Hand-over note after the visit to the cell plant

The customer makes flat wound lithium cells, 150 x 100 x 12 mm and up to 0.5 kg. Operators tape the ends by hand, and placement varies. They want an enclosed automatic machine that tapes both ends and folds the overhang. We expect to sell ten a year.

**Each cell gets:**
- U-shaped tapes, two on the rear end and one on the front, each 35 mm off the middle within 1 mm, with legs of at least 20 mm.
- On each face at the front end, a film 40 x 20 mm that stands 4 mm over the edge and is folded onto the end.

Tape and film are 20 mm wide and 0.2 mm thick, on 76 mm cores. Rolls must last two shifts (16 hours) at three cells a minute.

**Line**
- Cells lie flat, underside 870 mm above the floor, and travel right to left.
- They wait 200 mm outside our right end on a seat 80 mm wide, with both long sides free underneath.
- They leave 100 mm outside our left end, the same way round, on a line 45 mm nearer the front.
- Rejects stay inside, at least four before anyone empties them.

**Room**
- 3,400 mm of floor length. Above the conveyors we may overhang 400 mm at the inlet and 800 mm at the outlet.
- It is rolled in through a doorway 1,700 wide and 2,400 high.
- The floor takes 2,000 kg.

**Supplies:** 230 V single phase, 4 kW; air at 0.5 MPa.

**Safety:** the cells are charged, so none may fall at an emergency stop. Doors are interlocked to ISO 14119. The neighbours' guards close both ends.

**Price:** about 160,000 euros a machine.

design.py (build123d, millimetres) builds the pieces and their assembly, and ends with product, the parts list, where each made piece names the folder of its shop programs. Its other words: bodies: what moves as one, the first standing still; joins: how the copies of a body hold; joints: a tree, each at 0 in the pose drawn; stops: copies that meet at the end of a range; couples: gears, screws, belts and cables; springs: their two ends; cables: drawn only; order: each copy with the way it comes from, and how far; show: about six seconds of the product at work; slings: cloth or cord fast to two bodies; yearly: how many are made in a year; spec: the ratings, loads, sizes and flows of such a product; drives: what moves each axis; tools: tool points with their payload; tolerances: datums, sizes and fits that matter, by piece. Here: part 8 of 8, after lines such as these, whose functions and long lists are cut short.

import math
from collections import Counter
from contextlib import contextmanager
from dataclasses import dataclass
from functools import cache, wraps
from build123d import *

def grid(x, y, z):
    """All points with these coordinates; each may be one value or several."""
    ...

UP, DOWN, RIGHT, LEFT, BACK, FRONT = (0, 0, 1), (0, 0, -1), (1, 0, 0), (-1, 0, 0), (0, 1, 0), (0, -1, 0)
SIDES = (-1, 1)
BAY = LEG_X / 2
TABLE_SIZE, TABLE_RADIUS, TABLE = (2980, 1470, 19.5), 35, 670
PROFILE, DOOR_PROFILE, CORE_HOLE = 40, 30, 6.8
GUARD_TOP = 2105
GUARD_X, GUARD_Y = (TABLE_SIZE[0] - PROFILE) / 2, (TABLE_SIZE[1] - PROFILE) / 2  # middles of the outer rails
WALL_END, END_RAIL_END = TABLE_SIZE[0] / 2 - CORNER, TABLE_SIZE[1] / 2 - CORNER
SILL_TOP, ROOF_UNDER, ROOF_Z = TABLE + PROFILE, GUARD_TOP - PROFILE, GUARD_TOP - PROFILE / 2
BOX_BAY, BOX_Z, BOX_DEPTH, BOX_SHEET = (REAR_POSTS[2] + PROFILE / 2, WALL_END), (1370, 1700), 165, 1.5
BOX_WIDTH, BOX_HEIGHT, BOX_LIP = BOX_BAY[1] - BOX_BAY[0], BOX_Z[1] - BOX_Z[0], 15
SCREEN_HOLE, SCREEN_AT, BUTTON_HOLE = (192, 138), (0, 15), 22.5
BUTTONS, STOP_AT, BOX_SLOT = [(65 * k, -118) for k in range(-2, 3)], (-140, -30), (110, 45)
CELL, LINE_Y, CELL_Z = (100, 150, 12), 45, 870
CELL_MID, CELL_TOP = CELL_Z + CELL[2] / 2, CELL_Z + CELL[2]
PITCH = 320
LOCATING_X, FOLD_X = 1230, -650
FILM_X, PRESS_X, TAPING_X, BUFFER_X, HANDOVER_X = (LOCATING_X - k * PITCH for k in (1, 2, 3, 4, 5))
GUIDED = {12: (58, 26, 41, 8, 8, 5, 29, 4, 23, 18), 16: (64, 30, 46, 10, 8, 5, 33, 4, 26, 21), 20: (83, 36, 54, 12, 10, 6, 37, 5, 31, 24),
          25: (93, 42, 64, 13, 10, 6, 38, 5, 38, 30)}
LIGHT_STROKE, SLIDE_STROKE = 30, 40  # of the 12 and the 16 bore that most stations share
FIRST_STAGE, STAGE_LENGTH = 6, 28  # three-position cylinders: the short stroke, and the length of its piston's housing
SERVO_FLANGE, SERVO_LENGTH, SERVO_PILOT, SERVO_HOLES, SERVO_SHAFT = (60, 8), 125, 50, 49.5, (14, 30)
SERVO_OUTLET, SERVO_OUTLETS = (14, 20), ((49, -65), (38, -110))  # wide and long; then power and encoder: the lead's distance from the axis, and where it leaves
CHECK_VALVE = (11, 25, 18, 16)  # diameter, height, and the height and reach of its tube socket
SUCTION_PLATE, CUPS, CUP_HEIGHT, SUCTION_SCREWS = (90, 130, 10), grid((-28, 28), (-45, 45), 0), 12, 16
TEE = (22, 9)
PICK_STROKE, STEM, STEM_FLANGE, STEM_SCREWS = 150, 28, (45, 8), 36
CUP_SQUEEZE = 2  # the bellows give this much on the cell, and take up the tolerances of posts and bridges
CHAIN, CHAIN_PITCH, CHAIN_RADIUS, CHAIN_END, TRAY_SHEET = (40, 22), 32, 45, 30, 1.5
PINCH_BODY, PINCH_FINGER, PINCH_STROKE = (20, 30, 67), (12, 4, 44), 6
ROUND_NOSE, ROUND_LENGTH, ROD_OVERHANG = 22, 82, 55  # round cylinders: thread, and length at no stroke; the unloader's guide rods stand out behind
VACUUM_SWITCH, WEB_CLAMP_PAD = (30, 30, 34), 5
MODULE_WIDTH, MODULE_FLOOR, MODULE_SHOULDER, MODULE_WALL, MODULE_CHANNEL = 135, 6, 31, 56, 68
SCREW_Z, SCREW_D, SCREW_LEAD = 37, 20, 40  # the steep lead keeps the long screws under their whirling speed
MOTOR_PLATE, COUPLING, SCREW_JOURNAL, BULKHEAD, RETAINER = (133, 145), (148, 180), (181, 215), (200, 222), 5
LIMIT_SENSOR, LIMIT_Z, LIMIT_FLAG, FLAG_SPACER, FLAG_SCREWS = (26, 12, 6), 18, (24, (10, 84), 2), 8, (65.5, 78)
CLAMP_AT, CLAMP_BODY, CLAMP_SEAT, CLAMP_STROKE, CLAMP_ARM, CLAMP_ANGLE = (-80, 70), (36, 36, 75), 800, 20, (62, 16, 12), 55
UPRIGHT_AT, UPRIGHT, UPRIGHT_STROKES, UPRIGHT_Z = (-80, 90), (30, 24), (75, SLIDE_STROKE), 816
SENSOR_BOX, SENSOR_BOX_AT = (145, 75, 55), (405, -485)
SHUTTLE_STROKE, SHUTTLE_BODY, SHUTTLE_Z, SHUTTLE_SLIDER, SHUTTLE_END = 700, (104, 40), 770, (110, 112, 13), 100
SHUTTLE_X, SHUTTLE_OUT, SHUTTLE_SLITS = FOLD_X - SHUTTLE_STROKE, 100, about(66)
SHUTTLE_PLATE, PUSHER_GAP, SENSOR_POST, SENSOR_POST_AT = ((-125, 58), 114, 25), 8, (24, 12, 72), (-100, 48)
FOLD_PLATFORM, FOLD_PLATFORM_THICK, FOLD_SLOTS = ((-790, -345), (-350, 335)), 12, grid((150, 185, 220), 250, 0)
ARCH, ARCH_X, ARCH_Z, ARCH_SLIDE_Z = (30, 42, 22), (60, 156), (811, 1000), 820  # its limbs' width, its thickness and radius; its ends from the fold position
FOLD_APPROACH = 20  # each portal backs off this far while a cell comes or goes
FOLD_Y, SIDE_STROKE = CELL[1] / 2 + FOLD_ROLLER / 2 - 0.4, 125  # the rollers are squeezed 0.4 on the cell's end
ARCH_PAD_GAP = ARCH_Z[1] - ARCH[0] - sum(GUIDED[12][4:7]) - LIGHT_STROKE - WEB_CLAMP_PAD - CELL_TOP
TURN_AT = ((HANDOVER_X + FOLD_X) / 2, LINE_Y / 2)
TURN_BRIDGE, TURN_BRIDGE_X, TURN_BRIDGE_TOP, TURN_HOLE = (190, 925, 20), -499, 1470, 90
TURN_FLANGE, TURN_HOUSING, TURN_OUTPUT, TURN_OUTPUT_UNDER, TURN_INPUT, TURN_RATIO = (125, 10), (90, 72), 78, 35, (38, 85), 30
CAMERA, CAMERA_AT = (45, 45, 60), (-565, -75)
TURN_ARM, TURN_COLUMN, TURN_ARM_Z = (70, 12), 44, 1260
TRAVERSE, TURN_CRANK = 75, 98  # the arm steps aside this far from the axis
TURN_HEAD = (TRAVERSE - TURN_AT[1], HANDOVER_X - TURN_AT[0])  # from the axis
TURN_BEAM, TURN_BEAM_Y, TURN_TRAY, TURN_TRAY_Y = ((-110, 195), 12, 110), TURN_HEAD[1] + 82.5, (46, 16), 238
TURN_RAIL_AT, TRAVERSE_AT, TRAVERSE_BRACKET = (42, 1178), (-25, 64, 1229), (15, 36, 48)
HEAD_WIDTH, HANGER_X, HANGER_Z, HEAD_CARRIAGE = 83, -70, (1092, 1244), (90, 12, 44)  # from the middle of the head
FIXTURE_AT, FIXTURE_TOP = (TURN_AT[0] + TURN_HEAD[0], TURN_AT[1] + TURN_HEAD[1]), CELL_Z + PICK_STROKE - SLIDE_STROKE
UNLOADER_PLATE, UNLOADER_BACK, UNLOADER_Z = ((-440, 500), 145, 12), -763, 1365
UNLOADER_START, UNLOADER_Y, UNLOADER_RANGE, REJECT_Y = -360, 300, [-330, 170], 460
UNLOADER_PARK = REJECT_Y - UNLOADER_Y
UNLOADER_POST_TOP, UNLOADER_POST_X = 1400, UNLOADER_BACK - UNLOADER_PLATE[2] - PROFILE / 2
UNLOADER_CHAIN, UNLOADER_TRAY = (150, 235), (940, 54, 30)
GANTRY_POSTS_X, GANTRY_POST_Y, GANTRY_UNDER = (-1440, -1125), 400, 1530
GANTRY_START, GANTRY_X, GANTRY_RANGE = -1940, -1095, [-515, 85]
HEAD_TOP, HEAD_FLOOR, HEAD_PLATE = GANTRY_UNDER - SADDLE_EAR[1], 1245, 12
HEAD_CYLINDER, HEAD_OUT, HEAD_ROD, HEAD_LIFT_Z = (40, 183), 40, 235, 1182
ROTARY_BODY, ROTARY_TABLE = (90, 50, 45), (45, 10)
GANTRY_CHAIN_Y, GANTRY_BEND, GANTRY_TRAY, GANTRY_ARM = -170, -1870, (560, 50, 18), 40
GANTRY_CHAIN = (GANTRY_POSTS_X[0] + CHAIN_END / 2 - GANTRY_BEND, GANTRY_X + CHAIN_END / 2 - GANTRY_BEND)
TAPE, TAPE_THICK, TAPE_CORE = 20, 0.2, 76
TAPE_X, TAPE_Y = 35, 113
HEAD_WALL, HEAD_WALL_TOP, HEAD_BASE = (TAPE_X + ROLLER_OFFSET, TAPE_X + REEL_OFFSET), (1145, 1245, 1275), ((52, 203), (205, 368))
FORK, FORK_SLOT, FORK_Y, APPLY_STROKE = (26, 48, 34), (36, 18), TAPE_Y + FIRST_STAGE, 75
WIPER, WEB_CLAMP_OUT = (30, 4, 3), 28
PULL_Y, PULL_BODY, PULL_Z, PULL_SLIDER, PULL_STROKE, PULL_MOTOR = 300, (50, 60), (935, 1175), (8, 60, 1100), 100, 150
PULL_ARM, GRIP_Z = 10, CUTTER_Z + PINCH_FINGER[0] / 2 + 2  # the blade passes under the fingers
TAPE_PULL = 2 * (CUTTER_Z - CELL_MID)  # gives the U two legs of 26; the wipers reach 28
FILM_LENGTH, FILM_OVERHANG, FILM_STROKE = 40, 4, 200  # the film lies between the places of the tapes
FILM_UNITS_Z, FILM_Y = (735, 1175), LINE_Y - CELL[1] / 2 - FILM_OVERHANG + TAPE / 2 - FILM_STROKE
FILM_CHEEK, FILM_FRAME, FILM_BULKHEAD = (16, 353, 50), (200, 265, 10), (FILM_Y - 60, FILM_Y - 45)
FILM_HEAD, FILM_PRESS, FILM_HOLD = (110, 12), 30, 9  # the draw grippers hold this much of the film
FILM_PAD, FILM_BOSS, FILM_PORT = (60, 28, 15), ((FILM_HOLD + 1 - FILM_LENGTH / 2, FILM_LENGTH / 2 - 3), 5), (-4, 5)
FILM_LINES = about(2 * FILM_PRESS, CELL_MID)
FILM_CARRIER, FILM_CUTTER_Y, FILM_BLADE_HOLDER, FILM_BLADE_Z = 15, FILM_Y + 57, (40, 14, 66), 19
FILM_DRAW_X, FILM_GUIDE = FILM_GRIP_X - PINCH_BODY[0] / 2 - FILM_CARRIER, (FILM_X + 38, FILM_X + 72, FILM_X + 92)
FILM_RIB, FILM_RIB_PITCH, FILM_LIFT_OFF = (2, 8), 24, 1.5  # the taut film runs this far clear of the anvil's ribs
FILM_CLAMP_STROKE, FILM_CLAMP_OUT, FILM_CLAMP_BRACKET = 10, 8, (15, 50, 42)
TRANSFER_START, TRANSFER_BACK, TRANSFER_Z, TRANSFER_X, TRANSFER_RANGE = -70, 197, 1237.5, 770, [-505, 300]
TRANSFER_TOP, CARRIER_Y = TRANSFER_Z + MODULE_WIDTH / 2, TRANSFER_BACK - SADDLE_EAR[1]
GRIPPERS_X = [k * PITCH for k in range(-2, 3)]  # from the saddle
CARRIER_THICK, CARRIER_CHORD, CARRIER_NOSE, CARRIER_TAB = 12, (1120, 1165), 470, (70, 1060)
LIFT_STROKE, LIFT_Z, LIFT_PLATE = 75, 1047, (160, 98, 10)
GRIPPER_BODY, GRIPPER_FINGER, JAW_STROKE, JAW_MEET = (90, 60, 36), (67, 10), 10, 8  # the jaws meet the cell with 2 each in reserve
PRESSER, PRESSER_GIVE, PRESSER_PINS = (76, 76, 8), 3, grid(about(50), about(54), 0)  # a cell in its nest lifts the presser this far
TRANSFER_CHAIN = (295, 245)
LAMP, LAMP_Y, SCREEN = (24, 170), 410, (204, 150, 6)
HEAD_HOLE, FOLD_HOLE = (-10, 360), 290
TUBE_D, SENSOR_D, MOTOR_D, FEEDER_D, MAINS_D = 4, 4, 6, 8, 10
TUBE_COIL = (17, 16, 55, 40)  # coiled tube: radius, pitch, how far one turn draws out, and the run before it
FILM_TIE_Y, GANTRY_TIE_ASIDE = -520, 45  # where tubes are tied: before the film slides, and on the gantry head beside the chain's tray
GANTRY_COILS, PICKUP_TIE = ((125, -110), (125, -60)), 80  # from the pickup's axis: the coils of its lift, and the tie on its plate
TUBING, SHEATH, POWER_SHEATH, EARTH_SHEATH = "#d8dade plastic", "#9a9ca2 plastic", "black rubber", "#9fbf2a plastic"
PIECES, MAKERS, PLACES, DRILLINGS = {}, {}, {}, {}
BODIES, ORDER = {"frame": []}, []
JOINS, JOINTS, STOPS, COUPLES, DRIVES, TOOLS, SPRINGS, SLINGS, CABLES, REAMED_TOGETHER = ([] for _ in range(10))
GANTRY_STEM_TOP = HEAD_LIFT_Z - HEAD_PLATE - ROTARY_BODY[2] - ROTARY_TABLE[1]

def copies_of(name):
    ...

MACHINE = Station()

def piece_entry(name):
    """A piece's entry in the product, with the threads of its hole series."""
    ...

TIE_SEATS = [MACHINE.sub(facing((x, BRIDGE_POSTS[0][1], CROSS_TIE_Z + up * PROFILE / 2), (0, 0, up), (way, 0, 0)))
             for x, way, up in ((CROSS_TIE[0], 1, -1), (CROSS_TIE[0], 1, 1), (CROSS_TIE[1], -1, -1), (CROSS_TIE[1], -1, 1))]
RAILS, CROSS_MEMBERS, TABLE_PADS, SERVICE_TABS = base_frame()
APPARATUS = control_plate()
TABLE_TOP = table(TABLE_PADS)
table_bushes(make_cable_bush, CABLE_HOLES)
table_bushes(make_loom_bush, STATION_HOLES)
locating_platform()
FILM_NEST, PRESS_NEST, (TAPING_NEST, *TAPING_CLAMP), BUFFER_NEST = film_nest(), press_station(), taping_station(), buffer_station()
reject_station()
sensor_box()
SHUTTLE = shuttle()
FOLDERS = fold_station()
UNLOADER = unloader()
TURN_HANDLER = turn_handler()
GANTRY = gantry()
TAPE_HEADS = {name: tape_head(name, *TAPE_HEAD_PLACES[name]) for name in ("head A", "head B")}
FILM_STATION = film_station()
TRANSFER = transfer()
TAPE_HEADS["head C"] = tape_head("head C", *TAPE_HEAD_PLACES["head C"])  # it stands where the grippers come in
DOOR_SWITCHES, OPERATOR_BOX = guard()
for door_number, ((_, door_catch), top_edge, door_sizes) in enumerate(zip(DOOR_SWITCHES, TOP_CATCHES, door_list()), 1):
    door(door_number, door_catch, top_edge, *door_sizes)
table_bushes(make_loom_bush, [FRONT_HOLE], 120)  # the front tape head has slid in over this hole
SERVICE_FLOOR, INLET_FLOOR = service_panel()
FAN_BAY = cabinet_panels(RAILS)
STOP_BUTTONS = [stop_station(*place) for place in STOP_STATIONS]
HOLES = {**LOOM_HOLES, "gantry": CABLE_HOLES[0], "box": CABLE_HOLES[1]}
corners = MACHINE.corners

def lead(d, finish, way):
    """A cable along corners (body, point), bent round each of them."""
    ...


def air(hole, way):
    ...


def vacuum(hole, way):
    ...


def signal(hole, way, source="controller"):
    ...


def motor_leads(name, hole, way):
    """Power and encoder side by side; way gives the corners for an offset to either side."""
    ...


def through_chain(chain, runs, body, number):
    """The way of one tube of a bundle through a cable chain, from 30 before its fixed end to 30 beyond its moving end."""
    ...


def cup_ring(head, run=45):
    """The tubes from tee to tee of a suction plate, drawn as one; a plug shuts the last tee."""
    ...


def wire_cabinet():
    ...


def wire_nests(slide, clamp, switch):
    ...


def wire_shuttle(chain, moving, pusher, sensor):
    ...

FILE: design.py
def wire_folders(heads, hold_down, fixture):
    """The tubes keep under the cell that the turn handler carries overhead."""
    for end, cylinders in heads.items():
        for place, cylinder in cylinders.items():
            port = cylinder.side_port(RIGHT, 30) if place == "upper" else cylinder.side_port(UP, 35) if place == "side" else cylinder.port(20)
            x, y, z = port[0][1]
            air(f"{end} fold", corners(*grid(x, math.copysign(FOLD_HOLE + 20, y), (z - 35, z))) * (abs(x - FOLD_X) > 1) + port)
    (slide, pad), edge = hold_down, FOLD_PLATFORM[0][1] + 30
    air("transfer", corners((edge, 0, ARCH_SLIDE_Z)) + slide.port())
    port, y = pad.side_port(FRONT, 30), -60
    air("transfer", corners((edge + 30, y, TABLE + 60), (edge + 30, y, port[0][1].Z)) + port)
    port = fixture.corners((0, 50, 0), (0, 4, 0))
    _, y, z = port[0][1]
    vacuum("transfer", corners((edge, y, TABLE + 50), (edge, y, z)) + port)


def wire_tape_head(name, h, applicator, cutter, clamp, pull, sensor):
    for cylinder in (applicator, cutter, clamp):
        air(name, cylinder.port(16))
    low, out, fork = TABLE + 50, HEAD_BASE[0][1] + 30, applicator.moving
    y, z = FORK_Y + FORK[1] - 5, CELL_MID - FORK[2] / 2  # the fork's tube turns aside above the lowered gripper
    vacuum(name, h.corners((HEAD_HOLE[0], y, low)) + fork.corners((HEAD_HOLE[0], y, z - 31), (TAPE_X, y, z - 31), (TAPE_X, y, z - 4)))
    air(name, h.corners((HEAD_HOLE[0], TAPE_Y + 70, low + 10), (100, TAPE_Y + 70, low + 10), (100, TAPE_Y, low + 10)) + pull.corners((100, TAPE_Y, GRIP_Z - 40), (100, TAPE_Y, GRIP_Z - PINCH_BODY[0] / 2)))
    signal(name, h.corners((HEAD_HOLE[0], TAPE_Y + 70, 1065)) + sensor.corners((0, 46, 15), (0, 10, 15)))
    rear = HEAD_HOLE[1] + 50

    def to_socket(offset):
        z = PULL_Z[1] + (60 if offset < 0 else 125)
        return h.corners((HEAD_HOLE[0], rear + offset, low), (out + offset, rear + offset, low), (out + offset, rear + offset, z), (out + offset, PULL_Y, z), (HEAD_WALL[1] + 76, PULL_Y, z))
    motor_leads(name, name, to_socket)


def wire_film_station(units, draw, cutter, clamps, sensors):
    hole_x, tail = HOLES["film"][0], FILM_BULKHEAD[0] - FILM_STROKE - 82
    for (press, pad), clamp, side, z in zip(units, clamps, SIDES, FILM_UNITS_Z):
        air("film", corners((hole_x, tail - 35, z), (FILM_X, tail - 35, z), (FILM_X, tail, z)))
        moving, level, x = MACHINE.on(press.station.body), CELL_MID + side * 90, FILM_X - GUIDED[16][0] / 2
        air("film", corners((hole_x, FILM_TIE_Y, level), (x - 22, FILM_TIE_Y, level)) + moving.corners((x - 22, FILM_Y, level), (x, FILM_Y, level)))
        socket = pad.corners((-FILM_PAD[0] / 2 - 27, *FILM_PORT), (-FILM_PAD[0] / 2 - 4, *FILM_PORT))
        (x, y, _), tie, level = socket[0][1], FILM_TIE_Y - TUBE_COIL[1] / 2, level - side * 10  # its turns lie between those of the press's tube
        vacuum("film", corners((hole_x, tie, level), (x, tie, level)) + MACHINE.on(pad.body).corners((x, y, level)) + socket)
        port = clamp.side_port(FRONT, 120)
        air("film", corners((hole_x + 60, -400, port[0][1].Z)) + port)
    air("film", corners((FILM_DRAW_X - 115, -400, CELL_MID)) + draw.port(29))
    x, y = FILM_DRAW_X + FILM_CARRIER + PINCH_BODY[0] / 2, FILM_Y + TAPE / 2 - PINCH_FINGER[2] - PINCH_BODY[2]
    for z in FILM_LINES:
        air("film", draw.moving.corners((x, y - 60, z), (x, y, z)))
    air("film cutter", corners((HOLES["film cutter"][0] - 40, cutter.port()[0][1].Y, CELL_MID)) + cutter.port())
    for sensor in sensors:
        way = sensor.corners((0, 0, 215), (0, 46, 80), (0, 46, 15), (0, 10, 15))
        signal("film", corners((hole_x + 40, -420, way[0][1].Z)) + way)


def wire_module(name, hole, module, sensors, approach):
    """The motor's leads enter through the slot in the lead plate. approach: the corners before that, for an offset."""
    def to_outlet(offset):
        (reach, end), z = SERVO_OUTLETS[offset > 0], SCREW_Z + SERVO_OUTLET[0] / 2
        return approach(offset) + module.corners((-60, -reach, z), (MOTOR_PLATE[0] + end, -reach, z))
    motor_leads(name, hole, to_outlet)
    for sensor, offset in zip(sensors, (-11, 11)):
        lane = LIMIT_Z + 15 * (offset > 0)
        signal(hole, approach(offset) + module.corners((-60, -MODULE_WIDTH / 2 - 3, lane)) + sensor.corners((-90, lane - LIMIT_Z, 3), (-50, 0, 3), (-LIMIT_SENSOR[0] / 2, 0, 3)))


def wire_transfer(module, sensors, chain, grippers):
    wire_module("transfer", "transfer", module, sensors, lambda offset: [])
    moving = MACHINE.on("transfer")
    for number, (lift, g) in enumerate(grippers):
        x, (valve_x, valve_y, _) = g.point((0, 0, 0))[0], lift.valve[0][1]
        for k, ending in enumerate((moving.corners((valve_x, valve_y, CARRIER_CHORD[1] + 30)) + lift.valve, moving.corners((x + 20, LINE_Y - 65, CARRIER_CHORD[1] + 45)) + g.corners((20, -65, -18), (20, -GRIPPER_BODY[1] / 2, -18)))):
            way, z = through_chain(chain, TRANSFER_CHAIN, "transfer", 2 * number + k), CARRIER_CHORD[1] + 60 + 5 * number
            (exit_x, _, top), y = way[-1][1], CARRIER_Y - CARRIER_THICK - 18 - 6 * k
            air("transfer", corners((TRANSFER_START - 40, *tuple(way[0][1])[1:])) + way + moving.corners((exit_x, y, top), (exit_x, y, z), (x + 20 * k, y, z)) + ending)

def wire_unloader(module, sensors, chain, lift, head):
    x, y = HOLES["unloader"][0], UNLOADER_PLATE[0][0] - 40
    wire_module("unloader", "unloader", module, sensors,
                lambda offset: corners((x + offset, y, UNLOADER_Z - 110 + offset), (UNLOADER_BACK + SCREW_Z, y, UNLOADER_Z - 110 + offset)))
    moving, y = MACHINE.on("unloader"), UNLOADER_Y + 75
    for number, (run, ending) in enumerate(((air, lift.valve), (vacuum, cup_ring(head)))):
        way = through_chain(chain, UNLOADER_CHAIN, "unloader", 2 + number)
        x, _, z = way[-1][1]
        over_rim = corners(*grid((x - 40, x), y + 50, UNLOADER_POST_TOP + UNLOADER_TRAY[2] + 10))
        way = over_rim + way[:-1] + moving.corners((x, y + 8 * number, z))
        if run is air:
            valve_x, valve_y, _ = ending[0][1]
            way += moving.corners((valve_x, y, z), (valve_x, valve_y, z)) + ending
        else:
            way += moving.corners((FOLD_X, y + 8, z)) + head.corners((0, 83, TEE[1]), (-CUPS[-1][0] - 45, 83, TEE[1])) + ending
        run("unloader", way)


def wire_turn_handler(turning, moving, upper, lower, pickup):
    (x, y), top = TURN_AT, TURN_BRIDGE_TOP + TURN_INPUT[0]
    flange = y + TURN_INPUT[1]

    def to_outlet(offset):
        (reach, end), z = SERVO_OUTLETS[offset > 0], top + SERVO_OUTLET[0] / 2
        return corners((x - reach, flange + SERVO_LENGTH + 60, z), (x - reach, flange - end, z))
    motor_leads("turn", "turn", to_outlet)
    z = TURN_BRIDGE_TOP - TURN_BRIDGE[2] - 40
    for u, v in (CAMERA_AT, FIXTURE_AT):
        signal("turn", corners((x, flange + 240, z), (u, flange + 140, z), (u, v + CAMERA[1] / 2, z)))
    (u, v), (nose, lug, level), end = TURN_HEAD, TRAVERSE_AT, TURN_BEAM[0][1] + 30
    tail, front, stem_x = u + nose + TRAVERSE + ROUND_LENGTH, -HEAD_WIDTH / 2 - CHECK_VALVE[2], TURN_BEAM[0][0] + TURN_ARM[0] / 2
    endings = (turning.corners((end + 10, v + lug, level), (tail, v + lug, level)), moving.corners((40, front, level)) + upper.valve,
               moving.corners((50, front + 8, level)) + lower.valve,
               moving.corners((45, front + 4, level + 6), (-55, front - 35, level + 6)) + pickup.corners((-54, 55, TEE[1])) + cup_ring(pickup, 26))  # clear of transfer and arch
    for number, (run, ending) in enumerate(zip((air, air, air, vacuum), endings)):  # they twist about the column, then lie on the arm and in the tray
        lane, z = 6 * (number - 1.5), TURN_ARM_Z + TURN_ARM[1] + TURN_TRAY[1] + 3
        run("turn", corners((x + lane, y + 60, TURN_BRIDGE_TOP - 70)) + turning.corners((lane, 60, z), (stem_x + lane, TURN_CRANK, z), (stem_x + lane, TURN_TRAY_Y - 8 - lane, z),
                                                                                       (0, TURN_TRAY_Y - 8 - lane, z - 8), (end, TURN_TRAY_Y - 8 - lane, z - 8)) + ending)


def wire_gantry(module, sensors, chain, valve, lift, pickup, switch):
    x, side = GANTRY_POSTS_X[0] + 110, GANTRY_CHAIN_Y - 70
    wire_module("gantry", "gantry", module, sensors, lambda offset: corners((x - 40, -GANTRY_POST_Y - 80, 1250 + offset), (x - 40, side + offset, 1250 + offset), (x - 40, side + offset, GANTRY_UNDER - SCREW_Z + offset),
                                                                            (GANTRY_START - 60, side + offset, GANTRY_UNDER - SCREW_Z + offset)))
    head, half, level = MACHINE.on("gantry").sub((GANTRY_X, 0, 0)), VACUUM_SWITCH[0] / 2, HEAD_FLOOR + 85
    (air_coil, vacuum_coil), port = GANTRY_COILS, HEAD_LIFT_Z - 35
    endings = (MACHINE.on("gantry").corners((*tuple(valve[0][1])[:2], HEAD_FLOOR + 85)) + valve,
               head.corners((*air_coil, level - 10)) + lift.corners((*air_coil, port), (20, air_coil[1], port), (20, -ROTARY_BODY[1] / 2, port)),
               head.corners((*vacuum_coil, level - 10)) + lift.corners((*vacuum_coil, port), (vacuum_coil[0], 0, GANTRY_STEM_TOP - 15))  # tied half-way round the turn
               + pickup.corners((0, -PICKUP_TIE, TEE[1]), (-73, -PICKUP_TIE, TEE[1])) + cup_ring(pickup),
               head.corners((90, -125, level), (90, 150, level), (50, 180, level)) + switch.corners((half + 38, 0, half), (half, 0, half)))
    lead(TUBE_D, TUBING, head.corners((CHAIN_END / 2 + 30, GANTRY_CHAIN_Y + GANTRY_TIE_ASIDE, level), (96, -135, level), (96, 150, level), (60, 180, level), (60, 222, level))
         + switch.corners((0, -half - 26, half), (0, -half, half)))
    for number, (run, ending) in enumerate(zip((air, air, vacuum, signal), endings)):
        way = through_chain(chain, GANTRY_CHAIN, "gantry", 1 + number)
        (_, y, z), (exit_x, exit_y, _) = way[0][1], way[-1][1]
        run("gantry", corners((x, -GANTRY_POST_Y - 80, z), (x, y, z)) + way + MACHINE.on("gantry").corners((exit_x, exit_y + GANTRY_TIE_ASIDE, level)) + ending)


def wire_guard():
    z = TABLE + 20
    for s, _ in DOOR_SWITCHES:
        way = s.corners((0, PROFILE + 55, z - TABLE), (0, PROFILE + 26, z - TABLE))
        x, y, _ = way[0][1]
        hole = "box" if y > 0 else "gantry" if x < -BAY else "front"
        signal(hole, corners(*([(HOLES[hole][0], y, z)] if y < 0 else [])) + way, "safety relay")
    x, y = SENSOR_BOX_AT
    signal("front", corners((x - 140, y, z), (x - SENSOR_BOX[0] / 2, y, z)))
    post = (WALL_END + PROFILE / 2 + 10, GUARD_Y - PROFILE - 10)
    for offset, (u, v, depth), source in ((-12, (*SCREEN_AT, 28), "controller"), (0, (*STOP_AT, 42), "safety relay"), *[(6 + 6 * k, (*at, 42), "controller") for k, at in enumerate(BUTTONS)]):
        up = (post[0] - 5 - offset % 12, post[1] - 6 - offset // 12 * 5)
        signal("box", corners((*up, z + 20), (*up, BOX_Z[0] - 70)) + OPERATOR_BOX.corners((offset, -BOX_HEIGHT / 2 - 70, BOX_DEPTH - 50), (offset, -BOX_HEIGHT / 2 + 25, BOX_DEPTH - 50), (u, v, 80), (u, v, depth)), source)
    hole, top = (GUARD_X - PROFILE / 2 - 55, GUARD_Y - PROFILE / 2 - 55), GUARD_TOP + LAMP[0] / 2 + 1
    signal("box", corners((*post, z + 20), (*post, ROOF_UNDER - 90), (*hole, ROOF_UNDER - 50), (*hole, top), (GUARD_X, hole[1] - 60, top), (GUARD_X, LAMP_Y + LAMP[1] / 2, top)))


wire_cabinet()
wire_nests(*TAPING_CLAMP)
wire_shuttle(*SHUTTLE)
wire_folders(*FOLDERS)
for head_name, head_parts in TAPE_HEADS.items():
    wire_tape_head(head_name, *head_parts)
wire_film_station(*FILM_STATION)
wire_transfer(*TRANSFER)
wire_unloader(*UNLOADER)
wire_turn_handler(*TURN_HANDLER)
wire_gantry(*GANTRY)
wire_guard()


if __name__ == "__main__":
    assembly = Compound(children=[
        *copies_of("Frame bottom rail"),  # Frame bottom rail
        *copies_of("Frame cross member"),  # Frame cross member
        *copies_of("Cabinet floor"),  # Cabinet floor
        *copies_of("Frame leg"),  # Frame leg
        *copies_of("Frame end rail"),  # Frame end rail
        *copies_of("Frame mullion"),  # Frame mullion
        *copies_of("Frame top rail"),  # Frame top rail
        *copies_of("Table pad"),  # Table pad
        *copies_of("Service tab"),  # Service tab
        *copies_of("Foot plate"),  # Foot plate
        *copies_of("Castor"),  # Castor
        *copies_of("Levelling foot"),  # Levelling foot
        *copies_of("Foot nut"),  # Foot nut
        *copies_of("Earth terminal"),  # Earth terminal
        *copies_of("Earth nut"),  # Earth nut
        *copies_of("Drip hood"),  # Drip hood
        *copies_of("Control plate"),  # Control plate
        *copies_of("Mounting rail"),  # Mounting rail
        *copies_of("Wiring duct"),  # Wiring duct
        *copies_of("Servo drive"),  # Servo drive
        *copies_of("Valve island"),  # Valve island
        *copies_of("Ejector manifold"),  # Ejector manifold
        *copies_of("Air unit"),  # Air unit
        *copies_of("Plate packer"),  # Plate packer
        *copies_of("Main breaker"),  # Main breaker
        *copies_of("Control breaker"),  # Control breaker
        *copies_of("Contactor"),  # Contactor
        *copies_of("Terminal strip"),  # Terminal strip
        *copies_of("Fuse strip"),  # Fuse strip
        *copies_of("Power supply"),  # Power supply
        *copies_of("Safety relay"),  # Safety relay
        *copies_of("Controller"),  # Controller
        *copies_of("Table"),  # Table
        *copies_of("Table screw"),  # Table screw
        *copies_of("Cable bush"),  # Cable bush
        *copies_of("Loom bush"),  # Loom bush
        *copies_of("Platform base"),  # Platform base
        *copies_of("Platform rod"),  # Platform rod
        *copies_of("Platform top"),  # Platform top
        *copies_of("Platform pad"),  # Platform pad
        *copies_of("Platform stop"),  # Platform stop
        *copies_of("Station plate"),  # Station plate
        *copies_of("Nest post"),  # Nest post
        *copies_of("Clamp pillar"),  # Clamp pillar
        *copies_of("Nest"),  # Nest
        *copies_of("Nest pin"),  # Nest pin
        *copies_of("Air fitting"),  # Air fitting
        *copies_of("Nest mat"),  # Nest mat
        *copies_of("Cell"),  # Cell
        *copies_of("Swing clamp body"),  # Swing clamp body
        *copies_of("Swing clamp rod"),  # Swing clamp rod
        *copies_of("Clamp arm"),  # Clamp arm
        *copies_of("Clamp pad"),  # Clamp pad
        *copies_of("Press bolster"),  # Press bolster
        *copies_of("Press pad"),  # Press pad
        *copies_of("Press arm"),  # Press arm
        *copies_of("Lift cylinder body"),  # Lift cylinder body
        *copies_of("Lift cylinder plate"),  # Lift cylinder plate
        *copies_of("Upright bracket"),  # Upright bracket
        *copies_of("Slide cylinder body"),  # Slide cylinder body
        *copies_of("Slide cylinder plate"),  # Slide cylinder plate
        *copies_of("Clamp upright"),  # Clamp upright
        *copies_of("Upright cap"),  # Upright cap
        *copies_of("Taping foot"),  # Taping foot
        *copies_of("Vacuum switch"),  # Vacuum switch
        *copies_of("Deck leg"),  # Deck leg
        *copies_of("Taping deck"),  # Taping deck
        *copies_of("Nest foot"),  # Nest foot
        *copies_of("Reject bin"),  # Reject bin
        *copies_of("Sensor box"),  # Sensor box
        *copies_of("Shuttle stand"),  # Shuttle stand
        *copies_of("Shuttle cylinder"),  # Shuttle cylinder
        *copies_of("Shuttle slider"),  # Shuttle slider
        *copies_of("Shuttle plate"),  # Shuttle plate
        *copies_of("Pusher block"),  # Pusher block
        *copies_of("Film clamp cylinder body"),  # Film clamp cylinder body
        *copies_of("Film clamp cylinder plate"),  # Film clamp cylinder plate
        *copies_of("Sensor post"),  # Sensor post
        *copies_of("Tape sensor"),  # Tape sensor
        *copies_of("Shuttle chain bracket"),  # Shuttle chain bracket
        *copies_of("Shuttle cable chain"),  # Shuttle cable chain
        *copies_of("Chain end bracket"),  # Chain end bracket
        *copies_of("Shuttle nest"),  # Shuttle nest
        *copies_of("Web clamp pad"),  # Web clamp pad
        *copies_of("Stand foot"),  # Stand foot
        *copies_of("Stand rod"),  # Stand rod
        *copies_of("Stand deck"),  # Stand deck
        *copies_of("Arch"),  # Arch
        *copies_of("Leg foot"),  # Leg foot
        *copies_of("Fold platform"),  # Fold platform
        *copies_of("Fold upright"),  # Fold upright
        *copies_of("Approach cylinder body"),  # Approach cylinder body
        *copies_of("Approach cylinder plate"),  # Approach cylinder plate
        *copies_of("Rear fold portal"),  # Rear fold portal
        *copies_of("Portal rib"),  # Portal rib
        *copies_of("Fold fork"),  # Fold fork
        *copies_of("Fold roller"),  # Fold roller
        *copies_of("Fold pin"),  # Fold pin
        *copies_of("Set screw"),  # Set screw
        *copies_of("Side fold cylinder body"),  # Side fold cylinder body
        *copies_of("Side fold cylinder plate"),  # Side fold cylinder plate
        *copies_of("Side fold fork"),  # Side fold fork
        *copies_of("Side fold roller"),  # Side fold roller
        *copies_of("Side fold pin"),  # Side fold pin
        *copies_of("Front fold portal"),  # Front fold portal
        *copies_of("Fixture plate"),  # Fixture plate
        *copies_of("Fixture frame"),  # Fixture frame
        *copies_of("Fixture seat"),  # Fixture seat
        *copies_of("Light cylinder body"),  # Light cylinder body
        *copies_of("Light cylinder plate"),  # Light cylinder plate
        *copies_of("Unloader post"),  # Unloader post
        *copies_of("Slot nut"),  # Slot nut
        *copies_of("Post bracket"),  # Post bracket
        *copies_of("Wide nut bar"),  # Wide nut bar
        *copies_of("Unloader brace"),  # Unloader brace
        *copies_of("Unloader beam"),  # Unloader beam
        *copies_of("Unloader module base"),  # Unloader module base
        *copies_of("Unloader rail"),  # Unloader rail
        *copies_of("Rail carriage"),  # Rail carriage
        *copies_of("Unloader ball screw"),  # Unloader ball screw
        *copies_of("Ball nut"),  # Ball nut
        *copies_of("Nut holder"),  # Nut holder
        *copies_of("Tail bearing inner"),  # Tail bearing inner
        *copies_of("Tail bearing outer"),  # Tail bearing outer
        *copies_of("Tail circlip"),  # Tail circlip
        *copies_of("Bearing block"),  # Bearing block
        *copies_of("Screw bearing inner"),  # Screw bearing inner
        *copies_of("Screw bearing outer"),  # Screw bearing outer
        *copies_of("Bearing lock nut"),  # Bearing lock nut
        *copies_of("Bearing retainer"),  # Bearing retainer
        *copies_of("Coupling"),  # Coupling
        *copies_of("Motor plate"),  # Motor plate
        *copies_of("Servo motor"),  # Servo motor
        *copies_of("Servo rotor"),  # Servo rotor
        *copies_of("Saddle"),  # Saddle
        *copies_of("Module lead plate"),  # Module lead plate
        *copies_of("Module end plate"),  # Module end plate
        *copies_of("Lead grommet"),  # Lead grommet
        *copies_of("Buffer"),  # Buffer
        *copies_of("Limit sensor"),  # Limit sensor
        *copies_of("Flag spacer"),  # Flag spacer
        *copies_of("Limit flag"),  # Limit flag
        *copies_of("Unloader module cover"),  # Unloader module cover
        *copies_of("Unloader adapter"),  # Unloader adapter
        *copies_of("Pick cylinder body"),  # Pick cylinder body
        *copies_of("Pick cylinder plate"),  # Pick cylinder plate
        *copies_of("Unloader stem"),  # Unloader stem
        *copies_of("Suction plate"),  # Suction plate
        *copies_of("Suction cup"),  # Suction cup
        *copies_of("Tee fitting"),  # Tee fitting
        *copies_of("Tee plug"),  # Tee plug
        *copies_of("Check valve"),  # Check valve
        *copies_of("Unloader cheek"),  # Unloader cheek
        *copies_of("Unloader chain bracket"),  # Unloader chain bracket
        *copies_of("Unloader chain tray"),  # Unloader chain tray
        *copies_of("Unloader cable chain"),  # Unloader cable chain
        *copies_of("Bridge post"),  # Bridge post
        *copies_of("Bridge brace"),  # Bridge brace
        *copies_of("Cross tie"),  # Cross tie
        *copies_of("Tie angle"),  # Tie angle
        *copies_of("Turn bridge"),  # Turn bridge
        *copies_of("Vision sensor"),  # Vision sensor
        *copies_of("Turn reducer"),  # Turn reducer
        *copies_of("Turn reducer output"),  # Turn reducer output
        *copies_of("Turn reducer input"),  # Turn reducer input
        *copies_of("Turn column"),  # Turn column
        *copies_of("Turn arm"),  # Turn arm
        *copies_of("Turn beam"),  # Turn beam
        *copies_of("Turn tray"),  # Turn tray
        *copies_of("Short rail"),  # Short rail
        *copies_of("Traverse bracket"),  # Traverse bracket
        *copies_of("Traverse cylinder body"),  # Traverse cylinder body
        *copies_of("Traverse cylinder rod"),  # Traverse cylinder rod
        *copies_of("Turn carriage"),  # Turn carriage
        *copies_of("Turn hanger"),  # Turn hanger
        *copies_of("Turn shelf"),  # Turn shelf
        *copies_of("Turn slide plate"),  # Turn slide plate
        *copies_of("Gantry post"),  # Gantry post
        *copies_of("Gantry foot"),  # Gantry foot
        *copies_of("Gantry cap"),  # Gantry cap
        *copies_of("Gantry gusset"),  # Gantry gusset
        *copies_of("Gantry chain arm"),  # Gantry chain arm
        *copies_of("Tray gusset"),  # Tray gusset
        *copies_of("Gantry bridge"),  # Gantry bridge
        *copies_of("Gantry module base"),  # Gantry module base
        *copies_of("Gantry rail"),  # Gantry rail
        *copies_of("Gantry ball screw"),  # Gantry ball screw
        *copies_of("Gantry module cover"),  # Gantry module cover
        *copies_of("Gantry head floor"),  # Gantry head floor
        *copies_of("Gantry cylinder body"),  # Gantry cylinder body
        *copies_of("Gantry cylinder rod"),  # Gantry cylinder rod
        *copies_of("Gantry head bracket"),  # Gantry head bracket
        *copies_of("Gantry hanger"),  # Gantry hanger
        *copies_of("Gantry head plate"),  # Gantry head plate
        *copies_of("Ball bush"),  # Ball bush
        *copies_of("Gantry guide rod"),  # Gantry guide rod
        *copies_of("Gantry lift plate"),  # Gantry lift plate
        *copies_of("Gantry rod flag"),  # Gantry rod flag
        *copies_of("Rotary actuator body"),  # Rotary actuator body
        *copies_of("Rotary actuator table"),  # Rotary actuator table
        *copies_of("Gantry stem"),  # Gantry stem
        *copies_of("Gantry chain tray"),  # Gantry chain tray
        *copies_of("Gantry cable chain"),  # Gantry cable chain
        *copies_of("Tape head foot"),  # Tape head foot
        *copies_of("Tape head pier"),  # Tape head pier
        *copies_of("Tape head bed"),  # Tape head bed
        *copies_of("Tape head base"),  # Tape head base
        *copies_of("Tape head wall"),  # Tape head wall
        *copies_of("Tape head brace"),  # Tape head brace
        *copies_of("Tape head shelf"),  # Tape head shelf
        *copies_of("Roller pin"),  # Roller pin
        *copies_of("Guide roller"),  # Guide roller
        *copies_of("Clamping lever"),  # Clamping lever
        *copies_of("Applicator cylinder body"),  # Applicator cylinder body
        *copies_of("Applicator cylinder plate"),  # Applicator cylinder plate
        *copies_of("Tape fork"),  # Tape fork
        *copies_of("Fork wiper"),  # Fork wiper
        *copies_of("Blade holder"),  # Blade holder
        *copies_of("Blade"),  # Blade
        *copies_of("Tape anvil"),  # Tape anvil
        *copies_of("Pull actuator"),  # Pull actuator
        *copies_of("Pull actuator slider"),  # Pull actuator slider
        *copies_of("Pull motor"),  # Pull motor
        *copies_of("Pull arm"),  # Pull arm
        *copies_of("Tape gripper body"),  # Tape gripper body
        *copies_of("Tape gripper finger"),  # Tape gripper finger
        *copies_of("Reel arm"),  # Reel arm
        *copies_of("Reel spindle"),  # Reel spindle
        *copies_of("Reel hub"),  # Reel hub
        *copies_of("Core ring"),  # Core ring
        *copies_of("Reel bearing inner"),  # Reel bearing inner
        *copies_of("Reel bearing outer"),  # Reel bearing outer
        *copies_of("Reel back disc"),  # Reel back disc
        *copies_of("Reel pin"),  # Reel pin
        *copies_of("Friction washer"),  # Friction washer
        *copies_of("Drag spring"),  # Drag spring
        *copies_of("Drag nut"),  # Drag nut
        *copies_of("Drag lock nut"),  # Drag lock nut
        *copies_of("Tape roll"),  # Tape roll
        *copies_of("Reel front disc"),  # Reel front disc
        *copies_of("Thumb screw"),  # Thumb screw
        *copies_of("High tape web"),  # High tape web
        *copies_of("Tape head lug"),  # Tape head lug
        *copies_of("Adjusting knob"),  # Adjusting knob
        *copies_of("Middle tape web"),  # Middle tape web
        *copies_of("Film base"),  # Film base
        *copies_of("Film wall"),  # Film wall
        *copies_of("Film gusset"),  # Film gusset
        *copies_of("Film slide"),  # Film slide
        *copies_of("Slide scale"),  # Slide scale
        *copies_of("Film bulkhead"),  # Film bulkhead
        *copies_of("Film cheek"),  # Film cheek
        *copies_of("Film frame"),  # Film frame
        *copies_of("Film guide bar"),  # Film guide bar
        *copies_of("Film end block"),  # Film end block
        *copies_of("Film cylinder body"),  # Film cylinder body
        *copies_of("Film cylinder rod"),  # Film cylinder rod
        *copies_of("Lower cross head"),  # Lower cross head
        *copies_of("Lower press cylinder body"),  # Lower press cylinder body
        *copies_of("Lower press cylinder plate"),  # Lower press cylinder plate
        *copies_of("Film suction pad"),  # Film suction pad
        *copies_of("Upper cross head"),  # Upper cross head
        *copies_of("Press cylinder body"),  # Press cylinder body
        *copies_of("Press cylinder plate"),  # Press cylinder plate
        *copies_of("Film draw carrier"),  # Film draw carrier
        *copies_of("Film cutter bracket"),  # Film cutter bracket
        *copies_of("Film blade holder"),  # Film blade holder
        *copies_of("Film anvil"),  # Film anvil
        *copies_of("Film clamp bracket"),  # Film clamp bracket
        *copies_of("Film mast"),  # Film mast
        *copies_of("Dancer block"),  # Dancer block
        *copies_of("Dancer rod"),  # Dancer rod
        *copies_of("Dancer slider"),  # Dancer slider
        *copies_of("Dancer pin"),  # Dancer pin
        *copies_of("Dancer roller"),  # Dancer roller
        *copies_of("Dancer spring"),  # Dancer spring
        *copies_of("Film reel arm"),  # Film reel arm
        *copies_of("Film reel disc"),  # Film reel disc
        *copies_of("Film roll"),  # Film roll
        *copies_of("Film reel front disc"),  # Film reel front disc
        *copies_of("Lower film web"),  # Lower film web
        *copies_of("Film reel bracket"),  # Film reel bracket
        *copies_of("Upper film web"),  # Upper film web
        *copies_of("Transfer foot"),  # Transfer foot
        *copies_of("Transfer post"),  # Transfer post
        *copies_of("Transfer rib"),  # Transfer rib
        *copies_of("Transfer cap"),  # Transfer cap
        *copies_of("Transfer module base"),  # Transfer module base
        *copies_of("Transfer rail"),  # Transfer rail
        *copies_of("Transfer ball screw"),  # Transfer ball screw
        *copies_of("Transfer module cover"),  # Transfer module cover
        *copies_of("Transfer carrier"),  # Transfer carrier
        *copies_of("Gripper plate"),  # Gripper plate
        *copies_of("Cell gripper body"),  # Cell gripper body
        *copies_of("Cell gripper finger"),  # Cell gripper finger
        *copies_of("Standoff"),  # Standoff
        *copies_of("Cell presser"),  # Cell presser
        *copies_of("Presser spring"),  # Presser spring
        *copies_of("Pin plate"),  # Pin plate
        *copies_of("Presser pin"),  # Presser pin
        *copies_of("Gripper jaw"),  # Gripper jaw
        *copies_of("Transfer chain tray"),  # Transfer chain tray
        *copies_of("Transfer chain post"),  # Transfer chain post
        *copies_of("Transfer chain bracket"),  # Transfer chain bracket
        *copies_of("Transfer cable chain"),  # Transfer cable chain
        *copies_of("Low tape web"),  # Low tape web
        *copies_of("Front sill"),  # Front sill
        *copies_of("Guard post"),  # Guard post
        *copies_of("Rear sill"),  # Rear sill
        *copies_of("Box post"),  # Box post
        *copies_of("Box rail"),  # Box rail
        *copies_of("Corner post"),  # Corner post
        *copies_of("Box corner post"),  # Box corner post
        *copies_of("Box pane"),  # Box pane
        *copies_of("Door switch"),  # Door switch
        *copies_of("Operator box"),  # Operator box
        *copies_of("Operator box side"),  # Operator box side
        *copies_of("Operator box rim"),  # Operator box rim
        *copies_of("Touch screen"),  # Touch screen
        *copies_of("Push button"),  # Push button
        *copies_of("Button nut"),  # Button nut
        *copies_of("Emergency stop"),  # Emergency stop
        *copies_of("Slot trim"),  # Slot trim
        *copies_of("Roof cross member"),  # Roof cross member
        *copies_of("Tie connector"),  # Tie connector
        *copies_of("Roof middle tie"),  # Roof middle tie
        *copies_of("Roof end tie"),  # Roof end tie
        *copies_of("Roof end rail"),  # Roof end rail
        *copies_of("Signal lamp"),  # Signal lamp
        *copies_of("Roof middle pane"),  # Roof middle pane
        *copies_of("Roof corner pane"),  # Roof corner pane
        *copies_of("Front roof rail"),  # Front roof rail
        *copies_of("Rear roof rail"),  # Rear roof rail
        *copies_of("Door catch"),  # Door catch
        *copies_of("Door stile"),  # Door stile
        *copies_of("Slot nut bar"),  # Slot nut bar
        *copies_of("Corner key"),  # Corner key
        *copies_of("Front door rail"),  # Front door rail
        *copies_of("Front door mid rail"),  # Front door mid rail
        *copies_of("Front door pane"),  # Front door pane
        *copies_of("Front door pull pane"),  # Front door pull pane
        *copies_of("Door pull"),  # Door pull
        *copies_of("Door striker"),  # Door striker
        *copies_of("Hinge post leaf"),  # Hinge post leaf
        *copies_of("Hinge door leaf"),  # Hinge door leaf
        *copies_of("Rear door rail"),  # Rear door rail
        *copies_of("Rear door mid rail"),  # Rear door mid rail
        *copies_of("Rear door pane"),  # Rear door pane
        *copies_of("Rear door pull pane"),  # Rear door pull pane
        *copies_of("Small door stile"),  # Small door stile
        *copies_of("Small door rail"),  # Small door rail
        *copies_of("Small door pane"),  # Small door pane
        *copies_of("Service recess"),  # Service recess
        *copies_of("Service panel"),  # Service panel
        *copies_of("Inlet recess"),  # Inlet recess
        *copies_of("Cable gland"),  # Cable gland
        *copies_of("Gland nut"),  # Gland nut
        *copies_of("Air inlet"),  # Air inlet
        *copies_of("Main switch"),  # Main switch
        *copies_of("Instrument nut"),  # Instrument nut
        *copies_of("Pressure gauge"),  # Pressure gauge
        *copies_of("Panel magnet"),  # Panel magnet
        *copies_of("Side panel"),  # Side panel
        *copies_of("Panel pull"),  # Panel pull
        *copies_of("Fan panel"),  # Fan panel
        *copies_of("Exhaust filter"),  # Exhaust filter
        *copies_of("Filter fan"),  # Filter fan
        *copies_of("End panel"),  # End panel
        *copies_of("Stop station"),  # Stop station
        *copies_of("Cap screw M3x8"),  # Cap screw M3x8
        *copies_of("Cap screw M3x16"),  # Cap screw M3x16
        *copies_of("Cap screw M4x6"),  # Cap screw M4x6
        *copies_of("Cap screw M4x8"),  # Cap screw M4x8
        *copies_of("Cap screw M4x10"),  # Cap screw M4x10
        *copies_of("Cap screw M4x12"),  # Cap screw M4x12
        *copies_of("Cap screw M4x16"),  # Cap screw M4x16
        *copies_of("Cap screw M4x20"),  # Cap screw M4x20
        *copies_of("Cap screw M4x30"),  # Cap screw M4x30
        *copies_of("Cap screw M4x40"),  # Cap screw M4x40
        *copies_of("Cap screw M5x10"),  # Cap screw M5x10
        *copies_of("Cap screw M5x12"),  # Cap screw M5x12
        *copies_of("Cap screw M5x16"),  # Cap screw M5x16
        *copies_of("Cap screw M5x20"),  # Cap screw M5x20
        *copies_of("Cap screw M5x25"),  # Cap screw M5x25
        *copies_of("Cap screw M5x45"),  # Cap screw M5x45
        *copies_of("Cap screw M6x10"),  # Cap screw M6x10
        *copies_of("Cap screw M6x12"),  # Cap screw M6x12
        *copies_of("Cap screw M6x16"),  # Cap screw M6x16
        *copies_of("Cap screw M6x20"),  # Cap screw M6x20
        *copies_of("Cap screw M6x25"),  # Cap screw M6x25
        *copies_of("Cap screw M8x20"),  # Cap screw M8x20
        *copies_of("Cap screw M8x25"),  # Cap screw M8x25
        *copies_of("Cap screw M8x30"),  # Cap screw M8x30
        *copies_of("Cap screw M8x40"),  # Cap screw M8x40
        *copies_of("Cap screw M8x50"),  # Cap screw M8x50
        *copies_of("Cap screw M10x30"),  # Cap screw M10x30
        *copies_of("Dowel pin 3x14"),  # Dowel pin 3x14
        *copies_of("Dowel pin 4x18"),  # Dowel pin 4x18
        *copies_of("Dowel pin 5x20"),  # Dowel pin 5x20
        *copies_of("Dowel pin 6x24"),  # Dowel pin 6x24
    ])

def each(pattern, names, value):
    return {pattern.format(name): value for name in names}


HEADS, GRIPPERS, ENDS, FILMS = "ABC", range(1, len(GRIPPERS_X) + 1), ("front", "rear"), ("lower", "upper")
NESTS, OVER_SHUTTLE = ("film", "press"), SHUTTLE_X - GANTRY_X
TOUCH_DOWN = PICK_STROKE - CUP_SQUEEZE
PICK_UP = LOCATING_X - TRANSFER_X - GRIPPERS_X[-1]
SHOW = [  # one cycle: tape is drawn, cut and laid on, the ends are folded, and the handlers move on
    (1.2, {**each("{} clamp", NESTS, -90), **each("head {} web clamp", HEADS, -WEB_CLAMP_OUT), **each("head {} pull", HEADS, TAPE_PULL), **each("head {} reel", HEADS, 27),
           **each("{} film grip", FILMS, PINCH_STROKE), "film draw": FILM_LENGTH, "shuttle": SHUTTLE_STROKE - SHUTTLE_OUT, "shuttle pusher": PUSHER_GAP, "taping slide": -UPRIGHT_STROKES[0]}),
    (0.4, {**each("head {} web clamp", HEADS, 0), **each("head {} applicator", HEADS, FIRST_STAGE), **each("{} film grip", FILMS, FILM_LIFT_OFF), **each("{} portal", ENDS, FOLD_APPROACH),
           "taping clamp": -CLAMP_STROKE, "arch": SLIDE_STROKE}),
    (0.3, {**each("head {} cutter", HEADS, LIGHT_STROKE), **each("{} film clamp", FILMS, -FILM_CLAMP_OUT), **each("{} upper fold", ENDS, SLIDE_STROKE), "arch pad": ARCH_PAD_GAP}),
    (0.3, {**each("head {} cutter", HEADS, 0), **each("head {} grip", HEADS, PINCH_STROKE), "film draw": 0, **each("{} tensioner", FILMS, FILM_LENGTH / 2), **each("{} upper fold", ENDS, 0)}),
    (0.3, {**each("head {} pull", HEADS, PULL_STROKE), **each("{} film clamp", FILMS, 0), **each("{} film grip", FILMS, 0), **each("{} film press", FILMS, FIRST_STAGE),
           **each("{} lower fold", ENDS, SLIDE_STROKE), **each("{} film reel", FILMS, 23), **each("{} tensioner", FILMS, 0)}),
    (0.5, {**each("head {} applicator", HEADS, APPLY_STROKE), "film cutter": LIGHT_STROKE, **each("{} lower fold", ENDS, 0)}),
    (0.5, {**each("head {} applicator", HEADS, 0), "film cutter": 0, **each("{} film grip", FILMS, PINCH_STROKE), **each("{} side fold", ENDS, SIDE_STROKE)}),
    (0.7, {**each("{} film", FILMS, FILM_STROKE), **each("head {} pull", HEADS, 0), **each("{} side fold", ENDS, 0), "gantry": OVER_SHUTTLE}),
    (0.3, {**each("{} film press", FILMS, FILM_PRESS), **each("head {} grip", HEADS, 0), **each("{} portal", ENDS, 0), "arch pad": 0, "taping clamp": 0}),
    (0.4, {**each("{} film press", FILMS, 0), **each("{} clamp", NESTS, 0), "arch": 0, "taping slide": 0}),
    (1.4, {**each("{} film", FILMS, 0), "shuttle": -SHUTTLE_OUT, "transfer": PICK_UP, "unloader": -UNLOADER_Y}),
    (0.5, {**each("gripper {} lift", GRIPPERS, LIFT_STROKE), **each("gripper {} presser", GRIPPERS[1:], PRESSER_GIVE), "gantry lift": TOUCH_DOWN - HEAD_OUT,
           "unloader lift": TOUCH_DOWN, "shuttle pusher": 0}),
    (0.2, each("gripper {} right jaw", GRIPPERS, JAW_MEET)),
    (0.2, each("gripper {} right jaw", GRIPPERS, 0)),
    (0.5, {**each("gripper {} lift", GRIPPERS, 0), **each("gripper {} presser", GRIPPERS[1:], 0), "gantry lift": -HEAD_OUT, "unloader lift": 0}),
    (0.8, {"transfer": PICK_UP - PITCH, "unloader": UNLOADER_PARK, "gantry": GANTRY_RANGE[0], "pickup turn": 180}),
    (0.5, {**each("gripper {} lift", GRIPPERS, LIFT_STROKE), **each("gripper {} presser", GRIPPERS[2:], PRESSER_GIVE)}),
    (0.5, {**each("gripper {} lift", GRIPPERS, 0), **each("gripper {} presser", GRIPPERS[2:], 0)}),
    (0.8, {"transfer": 0, "gantry": 0, "pickup turn": 0}),
    (0.4, {"turn": -90, "traverse": TRAVERSE}),
    (0.5, {"long turn lift": TOUCH_DOWN}),
    (0.5, {"long turn lift": 0}),
    (0.4, {"turn": 0, "traverse": 0}),
    (0.2, {"short turn lift": SLIDE_STROKE - CUP_SQUEEZE}),
    (0.2, {"short turn lift": 0}),
    (0.4, {"turn": -90}),  # out of the camera's sight
    (0.4, {"turn": 0}),
    (0.2, {"short turn lift": SLIDE_STROKE - CUP_SQUEEZE}),
    (0.2, {"short turn lift": 0}),
    (1.4, {"turn": 90, "traverse": TRAVERSE, "shuttle": SHUTTLE_STROKE - SHUTTLE_OUT}),
    (0.5, {"long turn lift": TOUCH_DOWN}),
]

# Supply rails
#   230 V 20 A, from the gland through the main switch and the C20 breaker, in 2.5 mm2 throughout: two contactors in series feed the
#     fuse strip, and from there a T6.3 A fuse and a 0.75 mm2 lead each of the seven servo drives (four 400 W axes, three 100 W tape
#     pulls with brake outputs); the C6 breaker feeds the 24 V supply.
#     All terminals behind the lift-off panels are finger-safe (IP20). The earth core lands on the service panel's stud;
#     from the terminal strip, control plate, frame and table each have a stud of their own, and each motor its lead's core.
#   24 V 10 A, from the supply: controller, touch screen, lamp, buttons, fan, safety relay, valve islands, ejectors, cameras and sensors.
#   Air 0.5 MPa, 300 l/min, from the inlet through the air unit: two valve islands (59 valves in use) and, ahead of the
#     dump valve, the ejector manifold. Each nest, pad, fork and suction plate has a tube from its own ejector.
# Each motor has a power lead (with the brake's cores) and an encoder lead from its own drive.
# Cameras, cylinder and vacuum switches, cell, tape and limit sensors and the buttons go to the controller's inputs (130 in use). The three stop buttons and the eight door switches go to
# the safety relay. At once it drops the dump valve and has the drives brake; 0.1 s later it opens the safe-torque-off input of
# each drive and both contactors. Vacuum stays on, check valves hold the nine lifts, and the lips of the jaws keep a carried cell.
# A cylinder is rated at what it draws in, and its peak is what it pushes.
product = {
    "name": "Battery cell tape applying and folding machine",
    "yearly": 10,
    "pieces": {name: piece_entry(name) for name in PLACES},
    "bodies": BODIES, "joins": JOINS, "joints": JOINTS, "stops": STOPS, "couples": COUPLES, "springs": SPRINGS, "slings": SLINGS,
    "drives": DRIVES, "tools": TOOLS, "order": ORDER,
    "cables": CABLES,
    "tolerances": {"together": REAMED_TOGETHER},
    "show": [{"move": move, "seconds": seconds} for seconds, move in SHOW],
    "spec": {"grams": 1_700_000,
             "size": [None, None, GUARD_TOP + LAMP[0]], "volts": 230, "watts": 4000},
}
